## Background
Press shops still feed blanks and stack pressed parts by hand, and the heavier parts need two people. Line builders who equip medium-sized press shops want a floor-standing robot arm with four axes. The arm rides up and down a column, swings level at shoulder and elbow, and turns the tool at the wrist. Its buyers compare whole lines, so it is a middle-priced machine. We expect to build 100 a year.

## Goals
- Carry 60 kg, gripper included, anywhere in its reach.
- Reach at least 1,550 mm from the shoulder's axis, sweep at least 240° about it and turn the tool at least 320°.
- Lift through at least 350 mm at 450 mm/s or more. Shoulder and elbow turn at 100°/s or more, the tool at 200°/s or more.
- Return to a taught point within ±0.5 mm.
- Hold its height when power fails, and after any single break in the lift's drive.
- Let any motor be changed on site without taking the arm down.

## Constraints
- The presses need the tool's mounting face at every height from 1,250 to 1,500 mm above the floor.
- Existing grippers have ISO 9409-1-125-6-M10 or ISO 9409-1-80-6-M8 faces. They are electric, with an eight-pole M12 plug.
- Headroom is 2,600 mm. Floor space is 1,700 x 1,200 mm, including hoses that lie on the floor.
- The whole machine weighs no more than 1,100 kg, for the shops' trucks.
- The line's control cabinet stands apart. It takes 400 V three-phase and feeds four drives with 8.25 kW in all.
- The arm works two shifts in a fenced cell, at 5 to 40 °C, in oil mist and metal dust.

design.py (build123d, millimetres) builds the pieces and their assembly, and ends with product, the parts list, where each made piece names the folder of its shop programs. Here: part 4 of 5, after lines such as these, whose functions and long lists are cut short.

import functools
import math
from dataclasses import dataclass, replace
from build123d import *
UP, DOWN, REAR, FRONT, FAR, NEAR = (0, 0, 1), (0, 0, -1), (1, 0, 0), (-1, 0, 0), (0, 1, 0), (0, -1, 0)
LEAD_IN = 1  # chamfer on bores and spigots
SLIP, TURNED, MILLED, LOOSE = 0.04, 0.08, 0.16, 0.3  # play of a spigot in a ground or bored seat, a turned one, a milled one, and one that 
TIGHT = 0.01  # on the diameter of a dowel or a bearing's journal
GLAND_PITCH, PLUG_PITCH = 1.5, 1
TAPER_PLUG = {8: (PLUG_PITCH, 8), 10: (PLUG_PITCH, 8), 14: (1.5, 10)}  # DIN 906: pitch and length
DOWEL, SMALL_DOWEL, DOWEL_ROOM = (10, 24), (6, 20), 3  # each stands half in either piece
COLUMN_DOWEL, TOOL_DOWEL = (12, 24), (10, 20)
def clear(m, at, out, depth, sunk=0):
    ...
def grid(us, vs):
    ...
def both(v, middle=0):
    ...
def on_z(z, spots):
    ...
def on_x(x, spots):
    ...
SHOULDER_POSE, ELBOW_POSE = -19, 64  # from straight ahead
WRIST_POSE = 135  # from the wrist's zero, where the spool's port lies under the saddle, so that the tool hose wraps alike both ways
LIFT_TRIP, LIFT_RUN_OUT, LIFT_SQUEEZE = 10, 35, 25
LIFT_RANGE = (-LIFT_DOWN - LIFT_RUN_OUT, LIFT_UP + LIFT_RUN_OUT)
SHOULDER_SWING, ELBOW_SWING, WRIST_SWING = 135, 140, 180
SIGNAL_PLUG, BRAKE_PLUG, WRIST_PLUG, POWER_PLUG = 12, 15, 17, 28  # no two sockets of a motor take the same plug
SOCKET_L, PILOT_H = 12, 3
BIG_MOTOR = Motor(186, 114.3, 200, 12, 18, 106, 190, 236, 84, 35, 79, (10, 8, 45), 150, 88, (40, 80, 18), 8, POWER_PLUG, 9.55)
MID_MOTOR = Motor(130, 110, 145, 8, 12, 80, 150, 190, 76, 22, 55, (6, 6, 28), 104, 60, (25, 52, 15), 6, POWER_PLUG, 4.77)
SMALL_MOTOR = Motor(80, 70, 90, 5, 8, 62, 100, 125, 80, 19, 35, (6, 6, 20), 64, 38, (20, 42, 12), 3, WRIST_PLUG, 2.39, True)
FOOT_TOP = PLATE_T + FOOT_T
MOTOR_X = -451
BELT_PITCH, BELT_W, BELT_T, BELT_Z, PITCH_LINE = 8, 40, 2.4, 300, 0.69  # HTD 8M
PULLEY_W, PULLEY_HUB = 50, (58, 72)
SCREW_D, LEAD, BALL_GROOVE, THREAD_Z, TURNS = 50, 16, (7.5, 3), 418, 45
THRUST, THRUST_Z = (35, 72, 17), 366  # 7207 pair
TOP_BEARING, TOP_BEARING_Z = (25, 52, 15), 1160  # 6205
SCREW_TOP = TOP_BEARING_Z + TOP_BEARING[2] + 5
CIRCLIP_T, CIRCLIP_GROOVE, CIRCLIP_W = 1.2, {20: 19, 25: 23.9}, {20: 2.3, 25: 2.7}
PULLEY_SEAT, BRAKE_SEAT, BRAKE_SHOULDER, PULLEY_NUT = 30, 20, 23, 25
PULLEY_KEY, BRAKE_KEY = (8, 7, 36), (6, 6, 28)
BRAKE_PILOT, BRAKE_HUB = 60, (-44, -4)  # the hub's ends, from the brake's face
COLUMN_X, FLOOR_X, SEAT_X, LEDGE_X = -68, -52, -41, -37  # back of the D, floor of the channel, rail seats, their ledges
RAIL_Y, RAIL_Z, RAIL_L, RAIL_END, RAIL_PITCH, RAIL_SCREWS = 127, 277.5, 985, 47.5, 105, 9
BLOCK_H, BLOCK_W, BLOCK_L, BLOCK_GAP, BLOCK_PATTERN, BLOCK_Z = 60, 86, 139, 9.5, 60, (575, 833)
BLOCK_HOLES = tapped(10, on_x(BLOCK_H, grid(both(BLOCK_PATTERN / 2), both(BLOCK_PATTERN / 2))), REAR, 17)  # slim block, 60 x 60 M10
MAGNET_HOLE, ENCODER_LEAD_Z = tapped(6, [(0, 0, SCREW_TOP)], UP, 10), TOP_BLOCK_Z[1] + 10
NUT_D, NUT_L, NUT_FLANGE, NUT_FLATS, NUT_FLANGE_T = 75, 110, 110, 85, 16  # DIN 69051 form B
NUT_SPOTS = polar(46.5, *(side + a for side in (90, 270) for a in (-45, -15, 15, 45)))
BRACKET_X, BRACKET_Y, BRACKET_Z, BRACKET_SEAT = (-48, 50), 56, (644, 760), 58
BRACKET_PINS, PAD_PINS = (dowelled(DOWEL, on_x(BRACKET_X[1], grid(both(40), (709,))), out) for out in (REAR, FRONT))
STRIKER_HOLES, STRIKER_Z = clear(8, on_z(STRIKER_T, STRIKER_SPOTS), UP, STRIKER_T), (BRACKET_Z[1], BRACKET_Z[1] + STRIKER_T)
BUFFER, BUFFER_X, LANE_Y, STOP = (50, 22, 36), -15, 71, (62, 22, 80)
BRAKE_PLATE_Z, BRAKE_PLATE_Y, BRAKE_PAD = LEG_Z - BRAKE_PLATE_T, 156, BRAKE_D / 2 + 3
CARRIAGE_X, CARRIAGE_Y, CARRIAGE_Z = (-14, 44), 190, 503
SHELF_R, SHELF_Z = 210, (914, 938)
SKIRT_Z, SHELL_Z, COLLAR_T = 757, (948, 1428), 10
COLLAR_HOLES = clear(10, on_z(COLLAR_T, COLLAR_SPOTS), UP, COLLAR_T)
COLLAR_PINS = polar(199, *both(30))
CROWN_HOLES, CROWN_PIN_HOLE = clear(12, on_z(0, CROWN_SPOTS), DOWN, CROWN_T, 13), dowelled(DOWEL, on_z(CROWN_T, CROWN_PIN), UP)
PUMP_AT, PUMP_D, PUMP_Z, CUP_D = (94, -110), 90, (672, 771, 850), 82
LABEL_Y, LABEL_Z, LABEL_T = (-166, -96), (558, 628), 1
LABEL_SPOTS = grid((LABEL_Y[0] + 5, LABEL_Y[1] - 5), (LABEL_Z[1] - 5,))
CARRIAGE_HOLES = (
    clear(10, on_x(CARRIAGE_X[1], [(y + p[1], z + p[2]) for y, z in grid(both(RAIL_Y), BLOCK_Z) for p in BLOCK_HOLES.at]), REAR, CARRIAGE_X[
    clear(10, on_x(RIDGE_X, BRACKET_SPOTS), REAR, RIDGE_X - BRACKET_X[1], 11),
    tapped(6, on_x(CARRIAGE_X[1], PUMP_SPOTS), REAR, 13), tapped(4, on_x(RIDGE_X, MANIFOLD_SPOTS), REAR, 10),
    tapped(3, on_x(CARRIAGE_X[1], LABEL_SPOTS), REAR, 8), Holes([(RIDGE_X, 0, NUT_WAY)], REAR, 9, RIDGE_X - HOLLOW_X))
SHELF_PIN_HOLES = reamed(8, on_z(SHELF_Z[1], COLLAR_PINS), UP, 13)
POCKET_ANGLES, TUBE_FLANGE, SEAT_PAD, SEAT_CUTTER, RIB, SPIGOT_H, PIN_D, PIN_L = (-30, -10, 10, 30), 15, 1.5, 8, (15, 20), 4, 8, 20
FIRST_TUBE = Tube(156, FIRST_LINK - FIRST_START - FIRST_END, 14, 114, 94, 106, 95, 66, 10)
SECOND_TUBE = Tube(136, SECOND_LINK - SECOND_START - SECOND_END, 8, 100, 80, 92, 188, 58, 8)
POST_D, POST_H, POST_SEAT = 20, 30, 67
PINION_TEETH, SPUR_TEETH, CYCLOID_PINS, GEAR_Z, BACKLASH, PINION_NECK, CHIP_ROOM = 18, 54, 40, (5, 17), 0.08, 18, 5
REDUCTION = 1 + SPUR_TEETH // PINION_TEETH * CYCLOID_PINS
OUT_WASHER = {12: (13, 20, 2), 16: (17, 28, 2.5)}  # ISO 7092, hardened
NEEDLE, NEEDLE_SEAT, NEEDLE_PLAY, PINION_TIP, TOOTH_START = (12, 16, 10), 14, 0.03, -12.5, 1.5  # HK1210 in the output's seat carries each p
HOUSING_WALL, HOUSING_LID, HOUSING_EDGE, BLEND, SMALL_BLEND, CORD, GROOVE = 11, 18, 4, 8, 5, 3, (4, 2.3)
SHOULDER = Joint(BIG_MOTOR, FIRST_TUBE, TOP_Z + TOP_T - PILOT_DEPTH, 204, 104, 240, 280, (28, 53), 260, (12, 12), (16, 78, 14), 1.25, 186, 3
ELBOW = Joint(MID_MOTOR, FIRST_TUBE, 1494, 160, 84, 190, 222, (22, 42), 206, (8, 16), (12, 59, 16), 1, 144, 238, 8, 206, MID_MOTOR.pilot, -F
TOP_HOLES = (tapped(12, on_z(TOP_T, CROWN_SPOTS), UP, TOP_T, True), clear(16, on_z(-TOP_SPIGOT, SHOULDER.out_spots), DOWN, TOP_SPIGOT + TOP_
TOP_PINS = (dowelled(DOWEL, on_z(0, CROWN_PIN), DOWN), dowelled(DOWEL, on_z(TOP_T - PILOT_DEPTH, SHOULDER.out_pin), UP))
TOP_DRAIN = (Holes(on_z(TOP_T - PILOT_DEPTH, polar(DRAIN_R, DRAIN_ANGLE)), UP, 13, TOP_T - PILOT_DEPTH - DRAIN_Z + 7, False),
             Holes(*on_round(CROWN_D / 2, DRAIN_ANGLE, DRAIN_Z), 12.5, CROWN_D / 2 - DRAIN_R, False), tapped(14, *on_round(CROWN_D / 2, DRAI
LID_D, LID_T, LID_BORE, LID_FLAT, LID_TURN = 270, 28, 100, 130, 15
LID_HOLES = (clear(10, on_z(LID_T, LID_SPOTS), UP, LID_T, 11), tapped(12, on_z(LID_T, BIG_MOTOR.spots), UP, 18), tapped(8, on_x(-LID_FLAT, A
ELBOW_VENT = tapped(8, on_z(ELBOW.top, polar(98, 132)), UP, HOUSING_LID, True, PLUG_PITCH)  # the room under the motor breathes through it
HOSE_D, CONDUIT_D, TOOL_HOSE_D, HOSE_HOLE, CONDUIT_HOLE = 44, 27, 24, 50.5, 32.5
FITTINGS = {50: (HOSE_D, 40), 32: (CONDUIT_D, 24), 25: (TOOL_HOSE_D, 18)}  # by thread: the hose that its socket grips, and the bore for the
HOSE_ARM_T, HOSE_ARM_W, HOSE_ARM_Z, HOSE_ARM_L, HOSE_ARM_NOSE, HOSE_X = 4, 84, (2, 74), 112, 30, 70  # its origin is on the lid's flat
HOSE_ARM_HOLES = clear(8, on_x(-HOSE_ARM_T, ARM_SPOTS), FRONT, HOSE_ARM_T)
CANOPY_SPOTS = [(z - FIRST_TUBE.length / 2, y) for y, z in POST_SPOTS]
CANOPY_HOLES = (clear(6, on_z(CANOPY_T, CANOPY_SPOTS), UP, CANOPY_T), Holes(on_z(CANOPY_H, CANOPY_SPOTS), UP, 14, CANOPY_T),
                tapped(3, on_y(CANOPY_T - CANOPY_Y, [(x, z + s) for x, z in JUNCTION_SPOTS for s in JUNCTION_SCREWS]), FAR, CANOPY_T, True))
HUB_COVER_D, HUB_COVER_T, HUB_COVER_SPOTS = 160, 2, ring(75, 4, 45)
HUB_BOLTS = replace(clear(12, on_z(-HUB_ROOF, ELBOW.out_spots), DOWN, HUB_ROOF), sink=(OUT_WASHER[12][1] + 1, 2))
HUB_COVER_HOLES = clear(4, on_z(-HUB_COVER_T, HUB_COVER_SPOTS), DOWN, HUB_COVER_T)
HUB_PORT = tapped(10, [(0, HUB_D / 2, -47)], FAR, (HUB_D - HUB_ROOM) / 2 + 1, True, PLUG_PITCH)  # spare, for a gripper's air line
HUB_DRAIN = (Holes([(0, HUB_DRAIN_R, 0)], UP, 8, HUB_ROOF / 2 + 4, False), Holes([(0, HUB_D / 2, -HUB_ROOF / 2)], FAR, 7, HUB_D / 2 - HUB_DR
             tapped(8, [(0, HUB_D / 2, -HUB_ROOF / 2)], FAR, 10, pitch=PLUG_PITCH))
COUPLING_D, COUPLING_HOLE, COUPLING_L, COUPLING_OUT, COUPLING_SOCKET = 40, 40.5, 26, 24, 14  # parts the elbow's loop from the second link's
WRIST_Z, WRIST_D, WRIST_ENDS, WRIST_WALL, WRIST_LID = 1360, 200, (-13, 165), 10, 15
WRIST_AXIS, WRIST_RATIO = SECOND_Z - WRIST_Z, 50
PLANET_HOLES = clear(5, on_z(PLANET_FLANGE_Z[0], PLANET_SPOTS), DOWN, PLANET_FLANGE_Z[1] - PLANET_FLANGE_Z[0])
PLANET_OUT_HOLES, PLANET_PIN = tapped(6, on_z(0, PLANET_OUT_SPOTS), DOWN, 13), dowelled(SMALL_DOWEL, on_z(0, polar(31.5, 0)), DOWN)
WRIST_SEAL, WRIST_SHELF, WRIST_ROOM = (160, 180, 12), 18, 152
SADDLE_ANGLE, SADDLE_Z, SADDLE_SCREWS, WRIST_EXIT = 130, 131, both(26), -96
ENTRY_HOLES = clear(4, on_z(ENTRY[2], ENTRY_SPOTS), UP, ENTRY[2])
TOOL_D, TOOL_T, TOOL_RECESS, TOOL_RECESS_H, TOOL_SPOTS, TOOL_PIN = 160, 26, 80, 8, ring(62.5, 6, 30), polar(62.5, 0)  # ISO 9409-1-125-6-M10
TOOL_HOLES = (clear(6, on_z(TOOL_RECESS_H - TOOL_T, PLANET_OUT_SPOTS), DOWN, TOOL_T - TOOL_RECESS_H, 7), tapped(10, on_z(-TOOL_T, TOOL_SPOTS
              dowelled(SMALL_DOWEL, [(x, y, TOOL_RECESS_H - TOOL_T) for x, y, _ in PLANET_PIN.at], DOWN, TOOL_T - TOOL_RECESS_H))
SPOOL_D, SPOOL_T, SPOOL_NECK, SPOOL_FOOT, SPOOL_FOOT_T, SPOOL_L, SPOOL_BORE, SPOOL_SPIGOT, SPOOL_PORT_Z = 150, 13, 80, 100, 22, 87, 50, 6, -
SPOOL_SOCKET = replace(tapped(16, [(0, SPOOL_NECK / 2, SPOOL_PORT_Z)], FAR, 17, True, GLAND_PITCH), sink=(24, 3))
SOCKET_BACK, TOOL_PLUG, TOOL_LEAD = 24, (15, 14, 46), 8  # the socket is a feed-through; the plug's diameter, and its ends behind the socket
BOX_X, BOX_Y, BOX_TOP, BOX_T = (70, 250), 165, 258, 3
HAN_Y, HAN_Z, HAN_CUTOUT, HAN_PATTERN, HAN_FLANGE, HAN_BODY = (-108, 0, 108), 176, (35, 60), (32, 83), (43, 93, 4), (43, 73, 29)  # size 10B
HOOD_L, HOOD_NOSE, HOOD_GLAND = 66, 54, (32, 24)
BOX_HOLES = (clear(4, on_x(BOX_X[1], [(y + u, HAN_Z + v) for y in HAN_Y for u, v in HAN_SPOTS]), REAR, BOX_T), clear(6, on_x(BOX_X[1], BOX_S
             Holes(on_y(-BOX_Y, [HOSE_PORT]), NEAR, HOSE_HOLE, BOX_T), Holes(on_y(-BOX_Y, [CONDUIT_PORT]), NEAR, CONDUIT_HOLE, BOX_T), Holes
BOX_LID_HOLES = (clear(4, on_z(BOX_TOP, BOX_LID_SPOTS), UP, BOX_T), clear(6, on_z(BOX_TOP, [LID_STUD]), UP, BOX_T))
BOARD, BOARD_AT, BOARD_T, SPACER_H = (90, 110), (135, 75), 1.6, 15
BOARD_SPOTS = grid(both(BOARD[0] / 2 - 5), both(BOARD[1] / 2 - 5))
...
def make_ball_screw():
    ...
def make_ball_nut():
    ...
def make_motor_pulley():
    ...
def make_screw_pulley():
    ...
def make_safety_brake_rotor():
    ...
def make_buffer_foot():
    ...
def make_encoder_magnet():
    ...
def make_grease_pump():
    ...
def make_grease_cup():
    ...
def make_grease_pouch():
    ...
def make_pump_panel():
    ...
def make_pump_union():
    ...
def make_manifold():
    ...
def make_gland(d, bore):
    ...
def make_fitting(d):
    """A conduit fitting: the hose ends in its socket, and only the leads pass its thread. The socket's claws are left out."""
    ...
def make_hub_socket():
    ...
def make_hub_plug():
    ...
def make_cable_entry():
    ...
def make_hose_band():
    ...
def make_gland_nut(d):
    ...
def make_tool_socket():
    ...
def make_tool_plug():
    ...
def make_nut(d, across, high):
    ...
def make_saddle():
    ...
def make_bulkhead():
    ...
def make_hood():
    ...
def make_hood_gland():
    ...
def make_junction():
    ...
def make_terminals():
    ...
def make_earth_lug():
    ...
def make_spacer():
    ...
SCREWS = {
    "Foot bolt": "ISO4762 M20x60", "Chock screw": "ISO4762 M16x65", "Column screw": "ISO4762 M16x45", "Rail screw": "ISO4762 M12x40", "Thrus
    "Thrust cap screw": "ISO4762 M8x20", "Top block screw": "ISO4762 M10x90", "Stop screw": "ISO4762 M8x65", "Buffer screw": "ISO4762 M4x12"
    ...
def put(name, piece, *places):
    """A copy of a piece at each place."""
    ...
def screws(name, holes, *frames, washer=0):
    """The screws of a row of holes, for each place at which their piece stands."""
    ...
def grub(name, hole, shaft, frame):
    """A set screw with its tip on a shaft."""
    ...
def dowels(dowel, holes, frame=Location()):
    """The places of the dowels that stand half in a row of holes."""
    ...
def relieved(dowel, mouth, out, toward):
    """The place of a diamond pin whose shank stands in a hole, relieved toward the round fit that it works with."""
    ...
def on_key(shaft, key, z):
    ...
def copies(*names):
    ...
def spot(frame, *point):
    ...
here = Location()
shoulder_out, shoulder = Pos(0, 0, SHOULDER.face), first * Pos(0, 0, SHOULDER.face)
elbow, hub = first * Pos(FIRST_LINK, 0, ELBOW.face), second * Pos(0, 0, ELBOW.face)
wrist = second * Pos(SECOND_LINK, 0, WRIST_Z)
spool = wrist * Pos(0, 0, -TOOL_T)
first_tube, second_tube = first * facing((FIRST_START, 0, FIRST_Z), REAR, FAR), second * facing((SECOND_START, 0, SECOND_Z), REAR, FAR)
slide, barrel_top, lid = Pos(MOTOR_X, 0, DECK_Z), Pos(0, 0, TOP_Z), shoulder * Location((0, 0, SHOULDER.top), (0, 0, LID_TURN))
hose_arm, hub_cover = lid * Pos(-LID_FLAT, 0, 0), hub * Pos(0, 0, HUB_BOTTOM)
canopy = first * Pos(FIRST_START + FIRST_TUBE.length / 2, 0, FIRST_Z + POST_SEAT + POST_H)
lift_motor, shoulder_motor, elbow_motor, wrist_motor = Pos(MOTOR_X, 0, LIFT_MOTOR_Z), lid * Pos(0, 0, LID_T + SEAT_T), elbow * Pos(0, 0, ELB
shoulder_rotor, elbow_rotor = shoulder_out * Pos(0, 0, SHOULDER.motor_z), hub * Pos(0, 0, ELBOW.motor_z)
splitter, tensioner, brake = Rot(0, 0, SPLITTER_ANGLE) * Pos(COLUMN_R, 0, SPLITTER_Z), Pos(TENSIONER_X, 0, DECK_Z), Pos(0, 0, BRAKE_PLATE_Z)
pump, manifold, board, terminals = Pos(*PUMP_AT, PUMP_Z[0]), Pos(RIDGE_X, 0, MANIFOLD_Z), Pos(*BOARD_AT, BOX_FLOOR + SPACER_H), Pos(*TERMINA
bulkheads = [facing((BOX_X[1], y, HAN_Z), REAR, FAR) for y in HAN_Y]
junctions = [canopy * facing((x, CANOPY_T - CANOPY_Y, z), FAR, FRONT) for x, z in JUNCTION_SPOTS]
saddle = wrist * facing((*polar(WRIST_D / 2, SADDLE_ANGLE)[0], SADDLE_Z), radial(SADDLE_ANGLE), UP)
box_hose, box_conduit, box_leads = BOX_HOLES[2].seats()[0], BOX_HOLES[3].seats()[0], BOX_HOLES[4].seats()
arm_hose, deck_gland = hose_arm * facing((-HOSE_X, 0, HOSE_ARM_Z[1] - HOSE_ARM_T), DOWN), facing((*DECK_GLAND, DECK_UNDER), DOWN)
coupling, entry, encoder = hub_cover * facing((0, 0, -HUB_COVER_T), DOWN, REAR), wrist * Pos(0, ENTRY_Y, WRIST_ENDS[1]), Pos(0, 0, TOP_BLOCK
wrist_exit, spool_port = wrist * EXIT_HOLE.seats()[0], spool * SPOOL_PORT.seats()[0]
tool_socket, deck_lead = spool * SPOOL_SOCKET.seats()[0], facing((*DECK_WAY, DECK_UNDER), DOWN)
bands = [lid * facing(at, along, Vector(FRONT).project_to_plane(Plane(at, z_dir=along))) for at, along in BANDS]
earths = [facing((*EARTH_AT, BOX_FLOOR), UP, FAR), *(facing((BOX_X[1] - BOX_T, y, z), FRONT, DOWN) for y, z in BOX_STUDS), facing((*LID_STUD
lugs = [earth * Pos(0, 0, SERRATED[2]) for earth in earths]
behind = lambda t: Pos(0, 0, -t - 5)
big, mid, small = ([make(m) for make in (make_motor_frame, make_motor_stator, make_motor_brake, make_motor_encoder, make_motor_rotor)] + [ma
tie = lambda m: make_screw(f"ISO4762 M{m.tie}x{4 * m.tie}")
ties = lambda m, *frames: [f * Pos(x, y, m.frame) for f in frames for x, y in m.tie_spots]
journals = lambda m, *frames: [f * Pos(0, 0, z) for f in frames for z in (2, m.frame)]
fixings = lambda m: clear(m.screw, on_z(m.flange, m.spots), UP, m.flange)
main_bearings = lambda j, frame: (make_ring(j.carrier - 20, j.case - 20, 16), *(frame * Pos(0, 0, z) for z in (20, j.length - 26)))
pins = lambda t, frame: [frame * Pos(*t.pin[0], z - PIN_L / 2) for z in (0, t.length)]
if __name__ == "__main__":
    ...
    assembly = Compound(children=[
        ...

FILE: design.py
        *put("Motor pulley", make_motor_pulley(), Pos(MOTOR_X, 0, BELT_Z)),  # Motor pulley
        *grub("Pulley set screw", PULLEY_GRUB, BIG_MOTOR.shaft, Pos(MOTOR_X, 0, BELT_Z)),  # Pulley set screw
        *put("Ball screw", make_ball_screw(), here),  # Ball screw
        *put("Thrust bearing inner ring", make_inner_ring(THRUST), *(Pos(0, 0, THRUST_Z + k * THRUST[2]) for k in range(2))),  # Thrust bearing inner ring
        *put("Bearing locknut", make_locknut(THRUST[0], 52, 9), Pos(0, 0, THRUST_Z - 9.5)),  # Bearing locknut
        *put("Bearing washer", make_ring(THRUST[0] + 0.2, 44, 0.5), Pos(0, 0, THRUST_Z - 0.5)),  # Bearing washer
        *put("Top bearing inner ring", make_inner_ring(TOP_BEARING), Pos(0, 0, TOP_BEARING_Z)),  # Top bearing inner ring
        *put("Circlip", make_circlip(TOP_BEARING[0]), Pos(0, 0, TOP_BEARING_Z + TOP_BEARING[2])),  # Circlip
        *put("Encoder magnet", make_encoder_magnet(), Pos(0, 0, SCREW_TOP)),  # Encoder magnet
        *put("Screw pulley", make_screw_pulley(), Pos(0, 0, BELT_Z)),  # Screw pulley
        *put("Pulley key", make_key(PULLEY_KEY), on_key(PULLEY_SEAT, PULLEY_KEY, BELT_Z)),  # Pulley key
        *put("Pulley locknut", make_locknut(PULLEY_NUT, 38, 9), Pos(0, 0, BELT_Z - PULLEY_W / 2 - 9)),  # Pulley locknut
        *put("Safety brake rotor", make_safety_brake_rotor(), brake),  # Safety brake rotor
        *put("Brake key", make_key(BRAKE_KEY), on_key(BRAKE_SEAT, BRAKE_KEY, BRAKE_PLATE_Z + sum(BRAKE_HUB) / 2)),  # Brake key
        *put("Brake circlip", make_circlip(BRAKE_SEAT), brake * Pos(0, 0, BRAKE_HUB[0] - CIRCLIP_T)),  # Brake circlip
        *put("Connector box", make_connector_box(), here),  # Connector box
        *put("Box tray", make_box_tray(), here),  # Box tray
        *put("Box rim", make_box_rim(), here),  # Box rim
        *screws("Box screw", TRAY_HOLES[0]),  # Box screw
        *put("Box gasket", make_box_gasket(), here),  # Box gasket
        *put("Box lid", make_box_lid(), here),  # Box lid
        *screws("Box lid screw", BOX_LID_HOLES[0]),  # Box lid screw
        *put("Bulkhead housing", make_bulkhead(), bulkheads[0]),  # Bulkhead housing
        *put("Signal bulkhead", make_bulkhead(), *bulkheads[1:]),  # Signal bulkhead
        *screws("Bulkhead screw", HAN_HOLES, *bulkheads),  # Bulkhead screw
        *put("Bulkhead nut", make_nut(4, 7, 3.2), *BOX_HOLES[0].seats(-BOX_T - 3.2)),  # Bulkhead nut
        *put("Connector hood", make_hood(), bulkheads[0] * Pos(0, 0, HAN_BODY[2])),  # Connector hood
        *put("Signal hood", make_hood(), *(b * Pos(0, 0, HAN_BODY[2]) for b in bulkheads[1:])),  # Signal hood
        *put("Hood gland", make_hood_gland(), bulkheads[0] * Pos(0, 0, HAN_BODY[2] + HOOD_L)),  # Hood gland
        *put("Signal hood gland", make_hood_gland(), *(b * Pos(0, 0, HAN_BODY[2] + HOOD_L) for b in bulkheads[1:])),  # Signal hood gland
        *put("Battery board", make_battery_board(), board),  # Battery board
        *put("Board spacer", make_spacer(), *TRAY_HOLES[1].seats()),  # Board spacer
        *screws("Board screw", clear(3, on_z(BOARD_T, BOARD_SPOTS), UP, BOARD_T), board),  # Board screw
        *put("Terminal strip", make_terminals(), terminals),  # Terminal strip
        *screws("Terminal screw", clear(5, on_z(2, grid((0,), TERMINALS_SCREWS)), UP, 2), terminals),  # Terminal screw
        *put("Earth washer", make_ring(*SERRATED), *earths, Pos(*EARTH_AT, FOOT_TOP - SERRATED[2])),  # Earth washer
        *put("Earth lug", make_earth_lug(), *lugs),  # Earth lug
        *put("Earth screw", make_screw(SCREWS["Earth screw"]), lugs[0] * Pos(0, 0, LUG_T)),  # Earth screw
        *put("Earth stud", make_screw(SCREWS["Earth stud"]), *BOX_HOLES[1].seats(), *BOX_LID_HOLES[1].seats()),  # Earth stud
        *put("Earth nut", make_nut(6, 10, 5.2), *(lug * Pos(0, 0, LUG_T) for lug in lugs[1:])),  # Earth nut
        *put("Hose gland", make_fitting(50), box_hose, arm_hose),  # Hose gland
        *put("Hose gland nut", make_gland_nut(50), box_hose * behind(BOX_T), arm_hose * behind(HOSE_ARM_T)),  # Hose gland nut
        *put("Hose band", make_hose_band(), *bands),  # Hose band
        *put("Conduit gland", make_fitting(32), box_conduit, deck_gland),  # Conduit gland
        *put("Conduit gland nut", make_gland_nut(32), box_conduit * behind(BOX_T)),  # Conduit gland nut
        *put("Lead gland", make_gland(12, 7), *box_leads, deck_lead),  # Lead gland
        *put("Lead gland nut", make_gland_nut(12), *(g * behind(BOX_T) for g in box_leads)),  # Lead gland nut
        *put("Tool hose gland", make_fitting(25), wrist_exit, spool_port),  # Tool hose gland

        *put("Guide block", make_guide_block(), *(Pos(SEAT_X, y, z) for y, z in grid(both(RAIL_Y), BLOCK_Z))),  # Guide block
        *put("Ball nut", make_ball_nut(), Pos(0, 0, BRACKET_Z[0])),  # Ball nut
        *screws("Ball nut screw", clear(10, on_z(BRACKET_Z[0] - NUT_FLANGE_T, NUT_SPOTS), DOWN, NUT_FLANGE_T)),  # Ball nut screw
        *put("Nut bracket", make_nut_bracket(), here),  # Nut bracket
        *put("Bracket dowel", make_dowel(*DOWEL), dowels(DOWEL, BRACKET_PINS)[0]),  # Bracket dowel
        *put("Bracket diamond pin", make_diamond_pin(*DOWEL), relieved(DOWEL, BRACKET_PINS.at[1], REAR, NEAR)),  # Bracket diamond pin
        *put("Striker", make_striker(), Pos(0, 0, BRACKET_Z[1])),  # Striker
        *screws("Striker screw", STRIKER_HOLES, Pos(0, 0, BRACKET_Z[1])),  # Striker screw
        *put("Carriage", make_carriage(), here),  # Carriage
        *screws("Block screw", CARRIAGE_HOLES[0]),  # Block screw
        *screws("Bracket screw", CARRIAGE_HOLES[1]),  # Bracket screw
        *put("Barrel collar", make_barrel_collar(), Pos(0, 0, SHELF_Z[1])),  # Barrel collar
        *put("Collar dowel", make_dowel(PIN_D, PIN_L), Pos(*COLLAR_PINS[0], SHELF_Z[1] - PIN_L / 2)),  # Collar dowel
        *put("Collar diamond pin", make_diamond_pin(PIN_D, PIN_L), relieved((PIN_D, PIN_L), SHELF_PIN_HOLES.at[1], UP, NEAR)),  # Collar diamond pin
        *screws("Collar screw", COLLAR_HOLES, Pos(0, 0, SHELF_Z[1])),  # Collar screw
        *put("Barrel shell", make_barrel_shell(), here),  # Barrel shell
        *put("Barrel crown", make_barrel_crown(), Pos(0, 0, SHELL_Z[1])),  # Barrel crown
        *screws("Crown screw", CROWN_HOLES, Pos(0, 0, SHELL_Z[1])),  # Crown screw
        *put("Crown dowel", make_dowel(*DOWEL), *dowels(DOWEL, TOP_PINS[0], barrel_top)),  # Crown dowel
        *put("Barrel top", make_barrel_top(), barrel_top),  # Barrel top
        *put("Rating plate", make_rating_plate(), Pos(CARRIAGE_X[1], 0, 0)),  # Rating plate
        *screws("Rating plate screw", clear(3, on_x(CARRIAGE_X[1] + LABEL_T, LABEL_SPOTS), REAR, LABEL_T)),  # Rating plate screw
        *put("Grease pump", make_grease_pump(), pump),  # Grease pump
        *put("Grease cup", make_grease_cup(), Pos(*PUMP_AT, PUMP_Z[1])),  # Grease cup
        *put("Grease pouch", make_grease_pouch(), Pos(*PUMP_AT, PUMP_Z[1])),  # Grease pouch
        *put("Pump panel", make_pump_panel(), pump * Pos(PUMP_D / 2, 0, 0)),  # Pump panel
        *put("Pump union", make_pump_union(), pump * PUMP_PORT.seats()[0]),  # Pump union
        *screws("Pump screw", PUMP_HOLES, pump),  # Pump screw
        *put("Grease manifold", make_manifold(), manifold),  # Grease manifold
        *screws("Manifold screw", MANIFOLD_HOLES, manifold),  # Manifold screw

        *put("Shoulder O-ring", make_o_ring(SHOULDER.ring), shoulder_out * Pos(0, 0, -GROOVE[1] / 2)),  # Shoulder O-ring
        *put("Shoulder output washer", make_ring(*OUT_WASHER[16]), *(barrel_top * s for s in TOP_HOLES[1].seats())),  # Shoulder output washer
        *screws("Shoulder output screw", TOP_HOLES[1], barrel_top, washer=OUT_WASHER[16][2]),  # Shoulder output screw
        *put("Output dowel", make_diamond_pin(*DOWEL), *(frame * relieved(DOWEL, (*j.out_pin[0], 0), UP, -Vector(j.out_pin[0])) for j, frame in ((SHOULDER, shoulder_out), (ELBOW, hub)))),  # Output dowel
        *put("Pinion bearing", make_ring(NEEDLE[0], NEEDLE[1] + TIGHT, NEEDLE[2]), *(f * Pos(0, 0, -LEAD_IN - NEEDLE[2]) for f in (shoulder_out, hub))),  # Pinion bearing
        *put("Case dowel", make_diamond_pin(*SMALL_DOWEL), *(frame * relieved(SMALL_DOWEL, j.case_pin.at[0], DOWN, FRONT) for j, frame in ((SHOULDER, shoulder), (ELBOW, elbow)))),  # Case dowel
        *put("Shoulder drain plug", make_taper_plug(14), barrel_top * TOP_DRAIN[2].seats()[0]),  # Shoulder drain plug
        *put("Shoulder reducer carrier", make_reducer_carrier(SHOULDER), shoulder_out),  # Shoulder reducer carrier
        *put("Shoulder reducer crank", make_reducer_crank(SHOULDER), *(shoulder_out * Pos(x, y) for x, y in SHOULDER.crank_spots)),  # Shoulder reducer crank
        *put("Shoulder reducer lower disc", make_reducer_disc(SHOULDER, False), shoulder_out * Pos(SHOULDER.cycloid[2], 0, 0)),  # Shoulder reducer lower disc
        *put("Shoulder reducer upper disc", make_reducer_disc(SHOULDER, True), shoulder_out * Pos(-SHOULDER.cycloid[2], 0, 0)),  # Shoulder reducer upper disc
        *put("Shoulder reducer case", make_reducer_case(SHOULDER), shoulder),  # Shoulder reducer case
        *put("Shoulder main bearing", *main_bearings(SHOULDER, shoulder)),  # Shoulder main bearing
        *put("Shoulder main seal", make_lip_seal(SHOULDER.carrier, SHOULDER.case - 20, 8), shoulder * Pos(0, 0, 9)),  # Shoulder main seal
        *screws("Shoulder case screw", SHOULDER.case_holes, shoulder),  # Shoulder case screw
        *put("Shoulder housing", make_shoulder_housing(), shoulder),  # Shoulder housing
        *put("Shoulder input seal", make_lip_seal(*SHOULDER.seal), shoulder * Pos(0, 0, SHOULDER.web[0])),  # Shoulder input seal
        *put("Grease plug", make_taper_plug(8), shoulder * SHOULDER.grease_port.seats()[0]),  # Grease plug
        *put("Shoulder case O-ring", make_o_ring(SHOULDER.case_ring[0]), shoulder * Pos(0, 0, SHOULDER.case_ring[1])),  # Shoulder case O-ring
        *put("Shoulder lid", make_shoulder_lid(), lid),  # Shoulder lid
        *screws("Lid screw", LID_HOLES[0], lid),  # Lid screw
        *put("Motor seat", make_motor_seat(), lid * Pos(0, 0, LID_T)),  # Motor seat
        *screws("Shoulder motor screw", fixings(BIG_MOTOR), shoulder_motor),  # Shoulder motor screw
        *put("Shoulder pinion", make_shoulder_pinion(), shoulder_out),  # Shoulder pinion
        *grub("Shoulder set screw", SHOULDER.grub_hole, BIG_MOTOR.shaft, shoulder_out),  # Shoulder set screw
        *put("Hose arm", make_hose_arm(), hose_arm),  # Hose arm
        *screws("Hose arm screw", HOSE_ARM_HOLES, hose_arm),  # Hose arm screw
        *put("First tube", make_first_tube(), first_tube),  # First tube
        *put("Tube dowel", make_dowel(PIN_D, PIN_L), *pins(FIRST_TUBE, first_tube), *pins(SECOND_TUBE, second_tube)),  # Tube dowel
        *screws("First tube screw", FIRST_TUBE.screw_seats(0), first_tube),  # First tube screw
        *screws("First tube screw", FIRST_TUBE.screw_seats(1), first_tube),  # First tube screw
        *put("Canopy post", make_canopy_post(), *(canopy * Pos(x, y, -POST_H) for x, y in CANOPY_SPOTS)),  # Canopy post
        *put("Canopy", make_canopy(), canopy),  # Canopy
        *screws("Canopy screw", CANOPY_HOLES[0], canopy),  # Canopy screw
        *put("Junction connector", make_junction(), *junctions),  # Junction connector
        *screws("Junction screw", JUNCTION_HOLES, *junctions),  # Junction screw

        *put("Elbow housing", make_elbow_housing(), elbow),  # Elbow housing
        *put("Elbow breather", make_breather(), elbow * ELBOW_VENT.seats()[0]),  # Elbow breather
        *put("Elbow input seal", make_lip_seal(*ELBOW.seal), elbow * Pos(0, 0, ELBOW.web[0])),  # Elbow input seal
        *put("Grease plug", make_taper_plug(8), elbow * ELBOW.grease_port.seats()[0]),  # Grease plug
        *put("Elbow case O-ring", make_o_ring(ELBOW.case_ring[0]), elbow * Pos(0, 0, ELBOW.case_ring[1])),  # Elbow case O-ring
        *put("Elbow reducer case", make_reducer_case(ELBOW), elbow),  # Elbow reducer case
        *put("Elbow main bearing", *main_bearings(ELBOW, elbow)),  # Elbow main bearing
        *put("Elbow main seal", make_lip_seal(ELBOW.carrier, ELBOW.case - 20, 8), elbow * Pos(0, 0, 9)),  # Elbow main seal
        *screws("Elbow case screw", ELBOW.case_holes, elbow),  # Elbow case screw
        *put("Elbow reducer carrier", make_reducer_carrier(ELBOW), hub),  # Elbow reducer carrier
        *put("Elbow reducer crank", make_reducer_crank(ELBOW), *(hub * Pos(x, y) for x, y in ELBOW.crank_spots)),  # Elbow reducer crank
        *put("Elbow reducer lower disc", make_reducer_disc(ELBOW, False), hub * Pos(ELBOW.cycloid[2], 0, 0)),  # Elbow reducer lower disc
        *put("Elbow reducer upper disc", make_reducer_disc(ELBOW, True), hub * Pos(-ELBOW.cycloid[2], 0, 0)),  # Elbow reducer upper disc
        *put("Elbow motor frame", mid[0], elbow_motor),  # Elbow motor frame
        *put("Elbow motor stator", mid[1], elbow_motor),  # Elbow motor stator
        *put("Elbow motor brake", mid[2], elbow_motor),  # Elbow motor brake
        *put("Elbow motor encoder", mid[3], elbow_motor),  # Elbow motor encoder
        *put("Elbow motor rotor", mid[4], elbow_rotor),  # Elbow motor rotor
        *put("Elbow motor bearing", mid[5], *journals(MID_MOTOR, elbow_motor)),  # Elbow motor bearing
        *put("Elbow motor tie", tie(MID_MOTOR), *ties(MID_MOTOR, elbow_motor)),  # Elbow motor tie
        *put("Elbow motor key", make_key(MID_MOTOR.key), elbow_rotor * on_key(MID_MOTOR.shaft, MID_MOTOR.key, MID_MOTOR.key_z)),  # Elbow motor key
        *screws("Elbow motor screw", fixings(MID_MOTOR), elbow_motor),  # Elbow motor screw
        *put("Elbow pinion", make_elbow_pinion(), hub),  # Elbow pinion
        *grub("Elbow set screw", ELBOW.grub_hole, MID_MOTOR.shaft, hub),  # Elbow set screw
        *put("Elbow O-ring", make_o_ring(ELBOW.ring), hub * Pos(0, 0, -GROOVE[1] / 2)),  # Elbow O-ring
        *put("Elbow hub", make_elbow_hub(), hub),  # Elbow hub
        *put("Elbow output washer", make_ring(*OUT_WASHER[12]), *(hub * s for s in HUB_BOLTS.seats())),  # Elbow output washer
        *screws("Elbow output screw", HUB_BOLTS, hub, washer=OUT_WASHER[12][2]),  # Elbow output screw
        *put("Elbow drain plug", make_taper_plug(8), hub * HUB_DRAIN[2].seats()[0]),  # Elbow drain plug
        *put("Air port plug", make_taper_plug(10), hub * HUB_PORT.seats()[0]),  # Air port plug
        *put("Hub cover", make_hub_cover(), hub_cover),  # Hub cover
        *screws("Hub cover screw", HUB_COVER_HOLES, hub_cover),  # Hub cover screw
        *put("Hub socket", make_hub_socket(), coupling),  # Hub socket
        *put("Hub plug", make_hub_plug(), coupling),  # Hub plug
        *put("Hub socket nut", make_gland_nut(COUPLING_D), coupling * behind(HUB_COVER_T)),  # Hub socket nut
        *put("Second tube", make_second_tube(), second_tube),  # Second tube
        *screws("Second tube screw", SECOND_TUBE.screw_seats(0), second_tube),  # Second tube screw
        *screws("Second tube screw", SECOND_TUBE.screw_seats(1), second_tube),  # Second tube screw

        *put("Wrist housing", make_wrist_housing(), wrist),  # Wrist housing
        *put("Wrist reducer case", make_planetary_case(), wrist),  # Wrist reducer case
        *put("Wrist output bearing", make_ring(74, 100, 14), wrist * Pos(0, 0, 12)),  # Wrist output bearing
        *put("Wrist reducer output", make_planetary_output(), wrist),  # Wrist reducer output
        *put("Wrist reducer input", make_planetary_input(), wrist * Rot(0, 0, 90)),  # Wrist reducer input
        *screws("Wrist reducer screw", PLANET_HOLES, wrist),  # Wrist reducer screw
        *put("Wrist seal", make_lip_seal(*WRIST_SEAL), wrist * Pos(0, 0, WRIST_ENDS[0] + 2)),  # Wrist seal
        *put("Wrist motor frame", small[0], wrist_motor),  # Wrist motor frame
        *put("Wrist motor stator", small[1], wrist_motor),  # Wrist motor stator
        *put("Wrist motor brake", small[2], wrist_motor),  # Wrist motor brake
        *put("Wrist motor encoder", small[3], wrist_motor),  # Wrist motor encoder
        *put("Wrist motor rotor", small[4], wrist_motor),  # Wrist motor rotor
        *put("Wrist motor bearing", small[5], *journals(SMALL_MOTOR, wrist_motor)),  # Wrist motor bearing

        *put("Wrist motor tie", tie(SMALL_MOTOR), *ties(SMALL_MOTOR, wrist_motor)),  # Wrist motor tie
        *put("Wrist motor key", make_key(SMALL_MOTOR.key), wrist_motor * on_key(SMALL_MOTOR.shaft, SMALL_MOTOR.key, SMALL_MOTOR.key_z)),  # Wrist motor key
        *screws("Wrist motor screw", fixings(SMALL_MOTOR), wrist_motor),  # Wrist motor screw
        *put("Cable entry", make_cable_entry(), entry),  # Cable entry
        *screws("Entry screw", ENTRY_HOLES, entry),  # Entry screw
        *put("Hose saddle", make_saddle(), saddle),  # Hose saddle
        *screws("Saddle screw", clear(5, on_z(2, grid(SADDLE_SCREWS, (0,))), UP, 2), saddle),  # Saddle screw
        *put("Tool flange", make_tool_flange(), wrist),  # Tool flange
        *screws("Tool flange screw", TOOL_HOLES[0], wrist),  # Tool flange screw
        *put("Flange dowel", make_diamond_pin(*SMALL_DOWEL), wrist * relieved(SMALL_DOWEL, PLANET_PIN.at[0], UP, FRONT)),  # Flange dowel
        *put("Tool dowel", make_diamond_pin(*TOOL_DOWEL), spool * relieved(TOOL_DOWEL, (*TOOL_PIN[0], 0), DOWN, FRONT)),  # Tool dowel
        *put("Tool spool", make_tool_spool(), spool),  # Tool spool
        *put("Tool socket", make_tool_socket(), tool_socket),  # Tool socket
        *put("Tool plug", make_tool_plug(), tool_socket),  # Tool plug
        *screws("Spool screw", clear(10, on_z(-SPOOL_T, TOOL_SPOTS), DOWN, SPOOL_T), spool),  # Spool screw
    ])

    # ============================================================ product
    ORANGE, BLACK, STEEL = "#e8480c paint", "#17181a paint", "steel"
    S355, IRON, DUCTILE, A356, C45 = "structural steel S355", "cast iron", "ductile iron", "aluminium A356", "steel C45"
    made = {
        "Floor plate": ("mild steel S235", "#26282a paint"), "Chock": ("mild steel S235", "blackened steel"), "Foot": (S355, ORANGE), "Near wall": (S355, ORANGE), "Far wall": (S355, ORANGE),
        "Front wall": (S355, ORANGE), "Rear wall": (S355, ORANGE), "Deck": (S355, ORANGE), "Column": (IRON, ORANGE), "Thrust block": (C45, "zinc steel"), "Thrust cap": (C45, "zinc steel"),
        "Top block": (C45, "zinc steel"), "Stop block": (C45, "blackened steel"), "Brake plate": (S355, ORANGE), "Motor plate": (S355, "blackened steel"), "Clamp bar": (C45, ORANGE),
        "Belt guard": ("steel DC01", BLACK), "Pulley guard": ("steel DC01", BLACK), "Tensioner": (C45, "blackened steel"), "Connector box": ("steel DC01", "#23221f paint"), "Box lid": ("steel DC01", "#3a3b3c paint"), "Battery board": ("FR4", "green plastic"),
        "Box tray": ("steel DC01", "#23221f paint"), "Box rim": ("steel DC01", "#23221f paint"), "Box gasket": ("foam", "black rubber"),
        "Nut bracket": (C45, "blackened steel"), "Striker": (S355, "zinc steel"), "Carriage": (DUCTILE, ORANGE), "Barrel collar": (S355, ORANGE), "Barrel shell": (S355, ORANGE),
        "Barrel crown": (S355, ORANGE), "Barrel top": (S355, ORANGE), "Rating plate": ("aluminium 5052-H32", BLACK),
        "Shoulder housing": (DUCTILE, ORANGE), "Shoulder lid": (S355, "blackened steel"), "Motor seat": (S355, ORANGE), "Shoulder pinion": ("case-hardening steel 16MnCr5", STEEL),
        "Hose arm": ("mild steel S235", BLACK), "First tube": (A356, ORANGE), "Canopy post": ("aluminium 6061-T6", ORANGE), "Canopy": ("steel DC01", BLACK), "Elbow housing": (DUCTILE, ORANGE),
        "Elbow pinion": ("case-hardening steel 16MnCr5", STEEL), "Elbow hub": (DUCTILE, ORANGE), "Hub cover": ("steel DC01", ORANGE), "Second tube": (A356, ORANGE), "Wrist housing": (A356, ORANGE),
        "Tool flange": ("alloy steel 42CrMo4", "blackened steel"), "Tool spool": ("aluminium 7075-T6", "#232528 anodised aluminium")}
    pieces = {name: {"folder": name.lower().replace(" ", "_"), "material": material, "finish": finish} for name, (material, finish) in made.items()}
    painted = ("Clamp bar screw", "Collar screw", "Shoulder case screw", "Block screw", "Bracket screw", "Pump screw", "First tube screw", "Second tube screw")
    bright = ("Lift motor screw", "Shoulder motor screw", "Elbow motor screw", "Saddle screw", "Box lid screw", "Bulkhead screw", "Spool screw", "Earth screw", "Earth stud", "Board screw", "Terminal screw")
    pieces |= {name: {"bought": size, "finish": ORANGE if name in painted else "zinc steel" if name in bright else "blackened steel"} for name, size in SCREWS.items()}

    def thread(male, d, pitch, start, end):
        return {"male": male, "d": d, "pitch": pitch, "from": list(start), "to": list(end)}

    def unit(name, parts):
        """The parts of one bought unit: name, finish, material, grams, threads."""
        for part, finish, material, grams, *threads in parts:
            pieces[part] = {"bought": name, "finish": finish, "material": material, "grams": grams} | ({"threads": threads} if threads else {})

    def steel_grams(part):
        return round(part.volume * 0.00785)

    def servo(prefix, name, m, parts, kg, finish=BLACK):
        sockets = [thread(True, d, 1, Vector(foot) - Vector(2, 0, 0), Vector(foot) - Vector(SOCKET_L, 0, 0)) for foot, d in m.sockets]
        unit(name, [(f"{prefix} motor frame", finish, "aluminium", 190 * kg), (f"{prefix} motor stator", "copper", "copper", steel_grams(parts[1])), (f"{prefix} motor brake", finish, "steel", 210 * kg, *sockets[:2]),
                    (f"{prefix} motor encoder", finish, "aluminium", 20 * kg, sockets[2]), (f"{prefix} motor rotor", STEEL, "steel", 210 * kg), (f"{prefix} motor bearing", STEEL, "steel", 15 * kg),
                    (f"{prefix} motor tie", "zinc steel", "steel", steel_grams(tie(m))), (f"{prefix} motor key", STEEL, "steel", steel_grams(make_key(m.key)))])

    def reducer(prefix, name, j, kg):
        unit(name, [(f"{prefix} reducer case", "blackened steel", "steel", 300 * kg), (f"{prefix} reducer carrier", "blackened steel", "steel", 400 * kg, *j.out_holes.threads()),
                    (f"{prefix} reducer crank", STEEL, "steel", 22 * kg), (f"{prefix} reducer lower disc", STEEL, "steel", 75 * kg), (f"{prefix} reducer upper disc", STEEL, "steel", 75 * kg),
                    (f"{prefix} main bearing", STEEL, "steel", 40 * kg), (f"{prefix} main seal", "black rubber", "rubber NBR", 4 * kg)])

    def single(part, name, finish, material, grams, *threads):
        unit(name, [(part, finish, material, grams, *threads)])

    def gland(part, d, grams):
        single(part, f"conduit fitting M{d}x1.5 with claw socket for {FITTINGS[d][0]} mm, polyamide", "black plastic", "PA6", grams, thread(True, d, GLAND_PITCH, (0, 0, 0), (0, 0, -FITTING_THREAD)))

    servo("Large", "AC servo motor 3 kW 400 V 3000 rpm 9.55 N m, 180 frame, 24 V brake 20 N m, multi-turn absolute encoder", BIG_MOTOR, big, 19)
    servo("Elbow", "AC servo motor 1.5 kW 400 V 3000 rpm 4.77 N m, 130 frame, 24 V brake, multi-turn absolute encoder", MID_MOTOR, mid, 8)
    servo("Wrist", "AC servo motor 750 W 400 V 3000 rpm 2.39 N m, 80 frame, 24 V brake, multi-turn absolute encoder", SMALL_MOTOR, small, 3, "#33363c paint")
    reducer("Shoulder", "cycloidal reducer size 160E, 121:1, 1568 N m, main bearings 3920 N m", SHOULDER, 26.4)
    reducer("Elbow", "cycloidal reducer size 80E, 121:1, 784 N m, main bearings 2156 N m", ELBOW, 13.1)
    unit("planetary gearbox size 110 with flange output, 50:1, crossed-roller bearing", [
        ("Wrist reducer case", "blackened steel", "steel", 2900), ("Wrist reducer output", STEEL, "steel", 2300, *PLANET_OUT_HOLES.threads()), ("Wrist reducer input", STEEL, "steel", 350), ("Wrist output bearing", STEEL, "steel", 350)])
    unit("ball screw 50 x 16, ground, ends machined, with flange nut DIN 69051", [
        ("Ball screw", STEEL, "steel", 12100, *MAGNET_HOLE.threads(), thread(True, THRUST[0], 1.5, (0, 0, BELT_Z + PULLEY_W / 2), (0, 0, THRUST_Z)), thread(True, PULLEY_NUT, 1.5, (0, 0, BRAKE_PLATE_Z + 4), (0, 0, BELT_Z - PULLEY_W / 2 + 1))),
        ("Ball nut", STEEL, "steel", 2700)])
    unit(f"linear guide size 45, rail {RAIL_L} with two preloaded blocks", [("Rail", STEEL, "steel", 10200), ("Guide block", "#4a4f52 paint", "steel", 2100, *BLOCK_HOLES.threads())])
    unit("angular contact ball bearing 7207 2RS", [("Thrust bearing outer ring", STEEL, "steel", 190), ("Thrust bearing inner ring", STEEL, "steel", 95)])
    unit("deep-groove ball bearing 6205 2RS", [("Top bearing outer ring", STEEL, "steel", 90), ("Top bearing inner ring", STEEL, "steel", 45)])
    pieces |= {f"{name} case O-ring": {"bought": f"ORING {j.case_ring[0]}x{CORD}", "material": "rubber NBR"} for name, j in (("Shoulder", SHOULDER), ("Elbow", ELBOW))}
    pieces |= {"Draw nut": {"bought": "ISO4032 M6"}, "Earth nut": {"bought": "ISO4032 M6"}, "Bulkhead nut": {"bought": "ISO4032 M4"}, "Collar dowel": {"bought": f"ISO2338 {PIN_D}x{PIN_L}"},
               "Tube dowel": {"bought": f"ISO2338 {PIN_D}x{PIN_L}"}, "Lead gland": {"bought": "GLAND M12", "finish": "black plastic"},
               "Shoulder O-ring": {"bought": f"ORING {SHOULDER.ring}x{CORD}", "material": "rubber NBR"}, "Elbow O-ring": {"bought": f"ORING {ELBOW.ring}x{CORD}", "material": "rubber NBR"}}
    pieces |= {f"{name} dowel": {"bought": "ISO2338 {}x{}".format(*size)} for size, names in ((COLUMN_DOWEL, ("Column",)), (DOWEL, ("Channel", "Bracket", "Crown")), (SMALL_DOWEL, ("Brake plate",))) for name in names}
    for part, (d, length) in {"Column diamond pin": COLUMN_DOWEL, "Channel diamond pin": DOWEL, "Brake plate diamond pin": SMALL_DOWEL, "Bracket diamond pin": DOWEL, "Collar diamond pin": (PIN_D, PIN_L),
                              "Output dowel": DOWEL, "Case dowel": SMALL_DOWEL, "Flange dowel": SMALL_DOWEL, "Tool dowel": TOOL_DOWEL}.items():
        single(part, f"diamond locating pin {d} x {length}, hardened and ground, shank m6, head {d - SLIP:g}", STEEL, "steel", steel_grams(make_diamond_pin(d, length)))
    unit("spring-applied holding brake 24 V 38 W 32 N m", [("Safety brake", BLACK, "steel", 3400), ("Safety brake rotor", STEEL, "steel", 450)])
    unit("automatic lubricator 250 ml, own battery", [("Grease pump", "#e2501a plastic", "PA6", 620, *PUMP_PORT.threads()), ("Grease cup", "clear", "PC", 70), ("Grease pouch", "#4d565c plastic", "HDPE", 260), ("Pump panel", "#9aa0a2 plastic", "PC", 15)])
    unit("heavy-duty connector size 10B, keyed, 18 poles and earth, 500 V 16 A", [("Bulkhead housing", "#8f9598 paint", "aluminium", 170), ("Connector hood", "#8f9598 paint", "aluminium", 230), ("Hood gland", "black plastic", "PA6", 25)])
    unit("heavy-duty connector size 10B, with coding pins, 42 poles and earth, 250 V 10 A", [
        ("Signal bulkhead", "#8f9598 paint", "aluminium", 170), ("Signal hood", "#8f9598 paint", "aluminium", 230), ("Signal hood gland", "black plastic", "PA6", 25)])
    unit("round coupling M40, keyed, 26 poles and earth, 630 V 8 A, with claw socket for conduit", [
        ("Hub socket", "#25282b paint", "aluminium", 70, thread(True, COUPLING_D, GLAND_PITCH, (0, 0, 0), (0, 0, -FITTING_THREAD))), ("Hub plug", "#25282b paint", "aluminium", 80)])
    single("Rail cap", "rail hole cap C12", "#1f7a4c plastic", "acetal (POM)", 1)
    single("Bearing locknut", "self-locking locknut KMK7 M35x1.5", STEEL, "steel", 70, thread(False, THRUST[0], 1.5, (0, 0, 0), (0, 0, 9)))
    single("Pulley locknut", "self-locking locknut KMK5 M25x1.5", STEEL, "steel", 32, thread(False, PULLEY_NUT, 1.5, (0, 0, 0), (0, 0, 9)))
    single("Bearing washer", "shim ring DIN 988 35x44x0.5", STEEL, "steel", 2)
    for part, shaft in (("Circlip", TOP_BEARING[0]), ("Brake circlip", BRAKE_SEAT)):
        single(part, f"circlip DIN 471 {shaft}x{CIRCLIP_T}", "blackened steel", "spring steel", steel_grams(make_circlip(shaft)))
        pieces[part]["flexible"] = True
    single("Pinion bearing", "drawn-cup needle bearing HK1210, 12 x 16 x 10", STEEL, "steel", 5)
    single("Motor pulley", "timing pulley HTD 30-8M-50, bored 35 and keyed", "blackened steel", "steel", 2000, *PULLEY_GRUB.threads())
    single("Screw pulley", "timing pulley HTD 48-8M-50, bored 30 and keyed", "blackened steel", "steel", 3900)
    single("Belt", "timing belt HTD 1216-8M-40", "black rubber", "rubber CR", 280)
    single("Pulley key", "parallel key DIN 6885 8x7x36", STEEL, "steel", 15)
    single("Brake key", "parallel key DIN 6885 6x6x28", STEEL, "steel", 8)
    unit("cellular polyurethane block buffer {} x {} x {} on a steel foot with two holes, 60 J at {} mm".format(*BUFFER, LIFT_SQUEEZE), [
        ("Buffer", "#c9a227 plastic", "TPU", 20), ("Buffer foot", "zinc steel", "steel", steel_grams(make_buffer_foot()))])
    single("Lift switch", "inductive proximity switch, flat, 24 V PNP, range 5 mm", "#d8b020 plastic", "PBT-GF30", 25)
    single("Switch splitter", "sensor splitter box, 4 ports, 24 V", "#8f9598 plastic", "PBT-GF30", 80)
    single("Screw encoder", "on-axis magnetic encoder, 24 V 20 mA, 64 pulses a turn", "black plastic", "PBT-GF30", 45)
    single("Encoder magnet", "magnet actuator M6 for an on-axis encoder", STEEL, "steel", 5, thread(True, MAGNET_HOLE.d, MAGNET_HOLE.pitch, (0, 0, 0), (0, 0, -8)))
    for part, name, finish, material, grams, d in (("Power plug", "servo power plug, right-angle, keyed, 3 poles and leading earth, 630 V 30 A", "#25282b paint", "aluminium", 130, POWER_PLUG),
                                                   ("Wrist power plug", "servo power plug M17, right-angle, keyed, 3 poles and leading earth, 630 V 14 A", "#25282b paint", "zinc", 60, WRIST_PLUG),
                                                   ("Brake plug", "brake plug M15, right-angle, keyed, 2 poles, 63 V 5 A", "chrome", "zinc", 40, BRAKE_PLUG),
                                                   ("Signal plug", "encoder plug M12, right-angle, keyed, 8 poles, 30 V 2 A", "chrome", "zinc", 30, SIGNAL_PLUG)):
        single(part, name, finish, material, grams, thread(False, d, PLUG_PITCH, (0, 0, 2), (0, 0, SOCKET_L)))
    single("Junction connector", "multipole coupling, keyed, 500 V 16 A", "#8f9598 paint", "aluminium", 160)
    single("Terminal strip", "terminal strip on DIN rail, two tiers, 36 poles 2.5 mm2 500 V 24 A", "#8f9598 plastic", "PA6 V0", 240)
    single("Earth lug", "ring terminal M6 for 4 mm2", "copper", "copper", 3)
    single("Earth washer", "serrated lock washer DIN 6798 A 6.4", "zinc steel", "spring steel", 0.3)
    single("Board spacer", f"hexagon spacer M3 x {SPACER_H}, male-female", "brass", "brass", 3, thread(True, 3, 0.5, (0, 0, 0), (0, 0, -SPACER_STUD)), thread(False, 3, 0.5, (0, 0, SPACER_H), (0, 0, SPACER_H - 8)))
    single("Pump union", "grease union with check valve M12x1.5", "brass", "brass", 130, thread(True, 12, GLAND_PITCH, (0, 0, 0), (0, 0, -8)))
    single("Grease manifold", "progressive grease distributor, 5 outlets", "zinc steel", "steel", 260)
    single("Tool socket", "panel feed-through M12, keyed, 8 poles, thread M16x1.5", "chrome", "brass", 25, thread(True, SPOOL_SOCKET.d, GLAND_PITCH, (0, 0, 0), (0, 0, -GLAND_THREAD)),
           thread(True, SIGNAL_PLUG, PLUG_PITCH, (0, 0, -TOOL_PLUG[1]), (0, 0, -SOCKET_BACK)))
    single("Tool plug", "cable plug M12, straight, keyed, 8 poles, 30 V 2 A", "black plastic", "PBT-GF30", 15, thread(False, SIGNAL_PLUG, PLUG_PITCH, (0, 0, -TOOL_PLUG[1]), (0, 0, -SOCKET_BACK)))
    single("Cable entry", "split cable entry frame with three slit grommets for 6 mm, IP54", "black plastic", "PA6", 45)
    for part, d, finish, grams in (("Grease plug", 8, "blackened steel", 3), ("Shoulder drain plug", 14, ORANGE, 10), ("Elbow drain plug", 8, ORANGE, 3), ("Air port plug", 10, "blackened steel", 3)):
        pitch, length = TAPER_PLUG[d]
        single(part, f"taper plug DIN 906 M{d}x{pitch}", finish, "steel", grams, thread(True, d, pitch, (0, 0, 0), (0, 0, -length)))
    single("Elbow breather", "breather plug M8x1", ORANGE, "brass", 9, thread(True, ELBOW_VENT.d, PLUG_PITCH, (0, 0, 0), (0, 0, -GLAND_THREAD)))
    for part, d, grams in (("Shoulder output washer", 16, 8), ("Elbow output washer", 12, 3)):
        single(part, "hardened washer ISO 7092, 300 HV, {} x {} x {}".format(*OUT_WASHER[d]), "blackened steel", "steel", grams)
    single("Hose saddle", f"conduit saddle {TOOL_HOSE_D}", "black plastic", "PA6", 8)
    single("Hose band", "worm-drive hose clip DIN 3017 32-50, band 12", "stainless steel", "stainless steel 304", 22)
    for part, d, grams in (("Hose gland", 50, 70), ("Conduit gland", 32, 30), ("Tool hose gland", 25, 20)):
        gland(part, d, grams)
    for part, d, grams in (("Hose gland nut", 50, 10), ("Hub socket nut", COUPLING_D, 7), ("Conduit gland nut", 32, 5), ("Lead gland nut", 12, 1)):
        single(part, f"gland locknut M{d}x1.5", "black plastic", "PA6", grams, thread(False, d, GLAND_PITCH, (0, 0, 0), (0, 0, 5)))
    for part, size, grams in (("Shoulder input seal", SHOULDER.seal, 14), ("Elbow input seal", ELBOW.seal, 12), ("Wrist seal", WRIST_SEAL, 85)):
        single(part, "radial shaft seal DIN 3760 AS {}x{}x{}".format(*size), "black rubber", "rubber NBR", grams)

    def motor_parts(prefix, k=1):
        """The standing parts of the k-th motor of a size."""
        return [f"{prefix} motor {part}-{n * (k - 1) + i + 1}" for part, n in (("frame", 1), ("stator", 1), ("brake", 1), ("encoder", 1), ("bearing", 2), ("tie", 4)) for i in range(n)]

    def turning_parts(prefix, k=1):
        return [f"{prefix} motor rotor-{k}", f"{prefix} motor key-{k}"]

    def reducer_parts(prefix):
        return copies(*(f"{prefix} {part}" for part in ("reducer case", "reducer carrier", "reducer crank", "reducer lower disc", "reducer upper disc", "main bearing", "main seal")))

    def numbered(name, *numbers):
        return [f"{name}-{k}" for k in numbers]

    bodies = {
        "base": copies("Foot"),
        "carriage": copies("Carriage", "Guide block", "Ball nut", "Ball nut screw", "Nut bracket", "Bracket dowel", "Bracket diamond pin", "Striker", "Striker screw", "Block screw", "Bracket screw", "Barrel collar", "Collar screw",
                           "Collar dowel", "Collar diamond pin", "Barrel shell", "Barrel crown", "Crown screw", "Crown dowel", "Barrel top", "Output dowel-1", "Pinion bearing-1", "Rating plate", "Rating plate screw",
                           "Grease pump", "Grease cup", "Grease pouch", "Pump panel", "Pump union", "Pump screw", "Grease manifold", "Manifold screw",
                           "Shoulder O-ring", "Shoulder output screw", "Shoulder output washer", "Shoulder drain plug", "Shoulder reducer carrier"),
        "first link": copies("Shoulder housing", "Shoulder reducer case", "Shoulder main bearing", "Shoulder main seal", "Shoulder case screw", "Shoulder input seal", "Grease plug", "Shoulder lid", "Lid screw",
                             "Motor seat", "Shoulder motor screw", "Hose arm", "Hose arm screw", "Hose gland-2", "Hose gland nut-2", "First tube", "Tube dowel-1", "Tube dowel-2", "First tube screw", "Canopy post", "Canopy",
                             "Canopy screw", "Junction connector", "Junction screw", "Elbow housing", "Elbow input seal", "Elbow reducer case", "Elbow main bearing", "Elbow main seal", "Elbow case screw",
                             "Elbow motor screw", "Shoulder case O-ring", "Elbow case O-ring", *motor_parts("Large", 2), *motor_parts("Elbow"), *numbered("Power plug", 2, 3), *numbered("Brake plug", 2, 3),
                             *numbered("Signal plug", 2, 3), "Case dowel", "Elbow breather", "Hose band"),
        "second link": copies("Elbow hub", "Elbow reducer carrier", "Elbow O-ring", "Elbow output screw", "Elbow output washer", "Output dowel-2", "Pinion bearing-2", "Elbow drain plug", "Air port plug",
                              "Hub cover", "Hub cover screw", "Hub socket", "Hub plug", "Hub socket nut", "Second tube",
                              "Tube dowel-3", "Tube dowel-4", "Second tube screw", "Wrist housing", "Wrist reducer case", "Wrist output bearing", "Wrist reducer screw", "Wrist seal", "Wrist motor screw",
                              "Hose saddle", "Saddle screw", "Tool hose gland-1", "Cable entry", "Entry screw", *motor_parts("Wrist"), "Wrist power plug", "Brake plug-4", "Signal plug-4"),
        "flange": copies("Tool flange", "Wrist reducer output", "Tool flange screw", "Tool dowel", "Tool spool", "Spool screw", "Tool hose gland-2", "Tool socket", "Tool plug", "Flange dowel"),
        "screw": copies("Ball screw", "Thrust bearing inner ring", "Bearing locknut", "Bearing washer", "Top bearing inner ring", "Circlip", "Screw pulley", "Pulley key", "Pulley locknut", "Safety brake rotor", "Brake key",
                        "Brake circlip", "Encoder magnet"),
        "lift rotor": copies(*turning_parts("Large"), "Motor pulley", "Pulley set screw"),
        "shoulder rotor": copies(*turning_parts("Large", 2), "Shoulder pinion", "Shoulder set screw"),
        "elbow rotor": copies(*turning_parts("Elbow"), "Elbow pinion", "Elbow set screw"),
        "wrist rotor": copies(*turning_parts("Wrist"), "Wrist reducer input")}

    def hinge(name, on, moves, at, **more):
        return {"name": name, "type": "hinge", "on": on, "moves": moves, "at": at, "axis": UP, **more}

    joints = [
        {"name": "lift", "type": "slide", "on": "base", "moves": "carriage", "at": [0, 0, BRACKET_Z[0]], "axis": UP, "range": LIFT_RANGE},  # from buffer to buffer
        hinge("shoulder", "carriage", "first link", spot(shoulder, 0, 0, 50), range=both(SHOULDER_SWING, -SHOULDER_POSE)),
        hinge("elbow", "first link", "second link", spot(elbow, 0, 0, 40), range=both(ELBOW_SWING, -ELBOW_POSE)),
        hinge("wrist", "second link", "flange", spot(wrist, 0, 0, 19), range=both(WRIST_SWING, -WRIST_POSE)),
        hinge("screw", "base", "screw", [0, 0, THRUST_Z + THRUST[2]]),
        hinge("lift rotor", "base", "lift rotor", spot(lift_motor, 0, 0, 10)),
        hinge("shoulder rotor", "first link", "shoulder rotor", spot(shoulder_motor, 0, 0, 10)),
        hinge("elbow rotor", "first link", "elbow rotor", spot(elbow_motor, 0, 0, 10)),
        hinge("wrist rotor", "second link", "wrist rotor", spot(wrist_motor, 0, 0, 8))]
    couples = [
        {"follows": "screw", "drive": "lift", "ratio": -360 / LEAD, "between": ["Ball screw-1", "Ball nut-1"], "unit": True},
        {"follows": "lift rotor", "drive": "screw", "between": ["Motor pulley-1", "Screw pulley-1"], "belt": "Belt-1"},
        {"follows": "wrist rotor", "drive": "wrist", "ratio": WRIST_RATIO, "between": ["Wrist reducer input-1", "Wrist reducer output-1"], "unit": True}]
    # In each cycloidal reducer the pinion turns three cranks at 3:1, whose eccentrics roll two discs round the case's pins. The rotor's turns count
    # from the case, which makes its ratio 121:40. Each disc rides on all three cranks but is hinged on the first only
    for prefix, j, frame, carrier, output, sense in (("Shoulder", SHOULDER, shoulder_out, "carriage", "case", 1), ("Elbow", ELBOW, hub, "second link", "carrier", -1)):
        axis = prefix.lower()
        for k, (x, y) in enumerate(j.crank_spots, 1):
            bodies[f"{axis} crank {k}"] = [f"{prefix} reducer crank-{k}"]
            joints.append(hinge(f"{axis} crank {k}", carrier, f"{axis} crank {k}", spot(frame, x, y, 28)))
            couples.append({"follows": f"{axis} crank {k}", "drive": f"{axis} lower disc", "ratio": -1, "between": [f"{prefix} reducer crank-{k}", f"{prefix} reducer lower disc-1"], "unit": True})
        for side, (z0, z1), offset in zip(("lower", "upper"), j.discs, (1, -1)):
            bodies[f"{axis} {side} disc"] = [f"{prefix} reducer {side} disc-1"]
            joints.append(hinge(f"{axis} {side} disc", f"{axis} crank 1", f"{axis} {side} disc", spot(frame, j.crank_spots[0][0] + offset * j.cycloid[2], 0, (z0 + z1) / 2)))
            couples.append({"follows": f"{axis} {side} disc", "drive": axis, "ratio": -sense * CYCLOID_PINS, "between": [f"{prefix} reducer {side} disc-1", f"{prefix} reducer {output}-1"], "unit": True})
        couples.append({"follows": f"{axis} rotor", "drive": f"{axis} crank 1", "ratio": -REDUCTION / CYCLOID_PINS, "between": [f"{prefix} pinion-1", f"{prefix} reducer crank-1"]})

    # Base and barrel are MAG welded. The shell stands on the collar in a bevel weld, flush outside and with a fillet inside, which leaves the screws' seats clear;
    # the collar's ends and horns are welded to the apron all round, and the toes are ground. The box is TIG welded tight.
    # Dowels, keys, needle bearings, the screw's inner rings, seals and rail caps are pressed in. A keyed sleeve sets each diamond pin's height, and its lands across the line to the round fit.
    walls = copies("Near wall", "Far wall", "Front wall", "Rear wall")
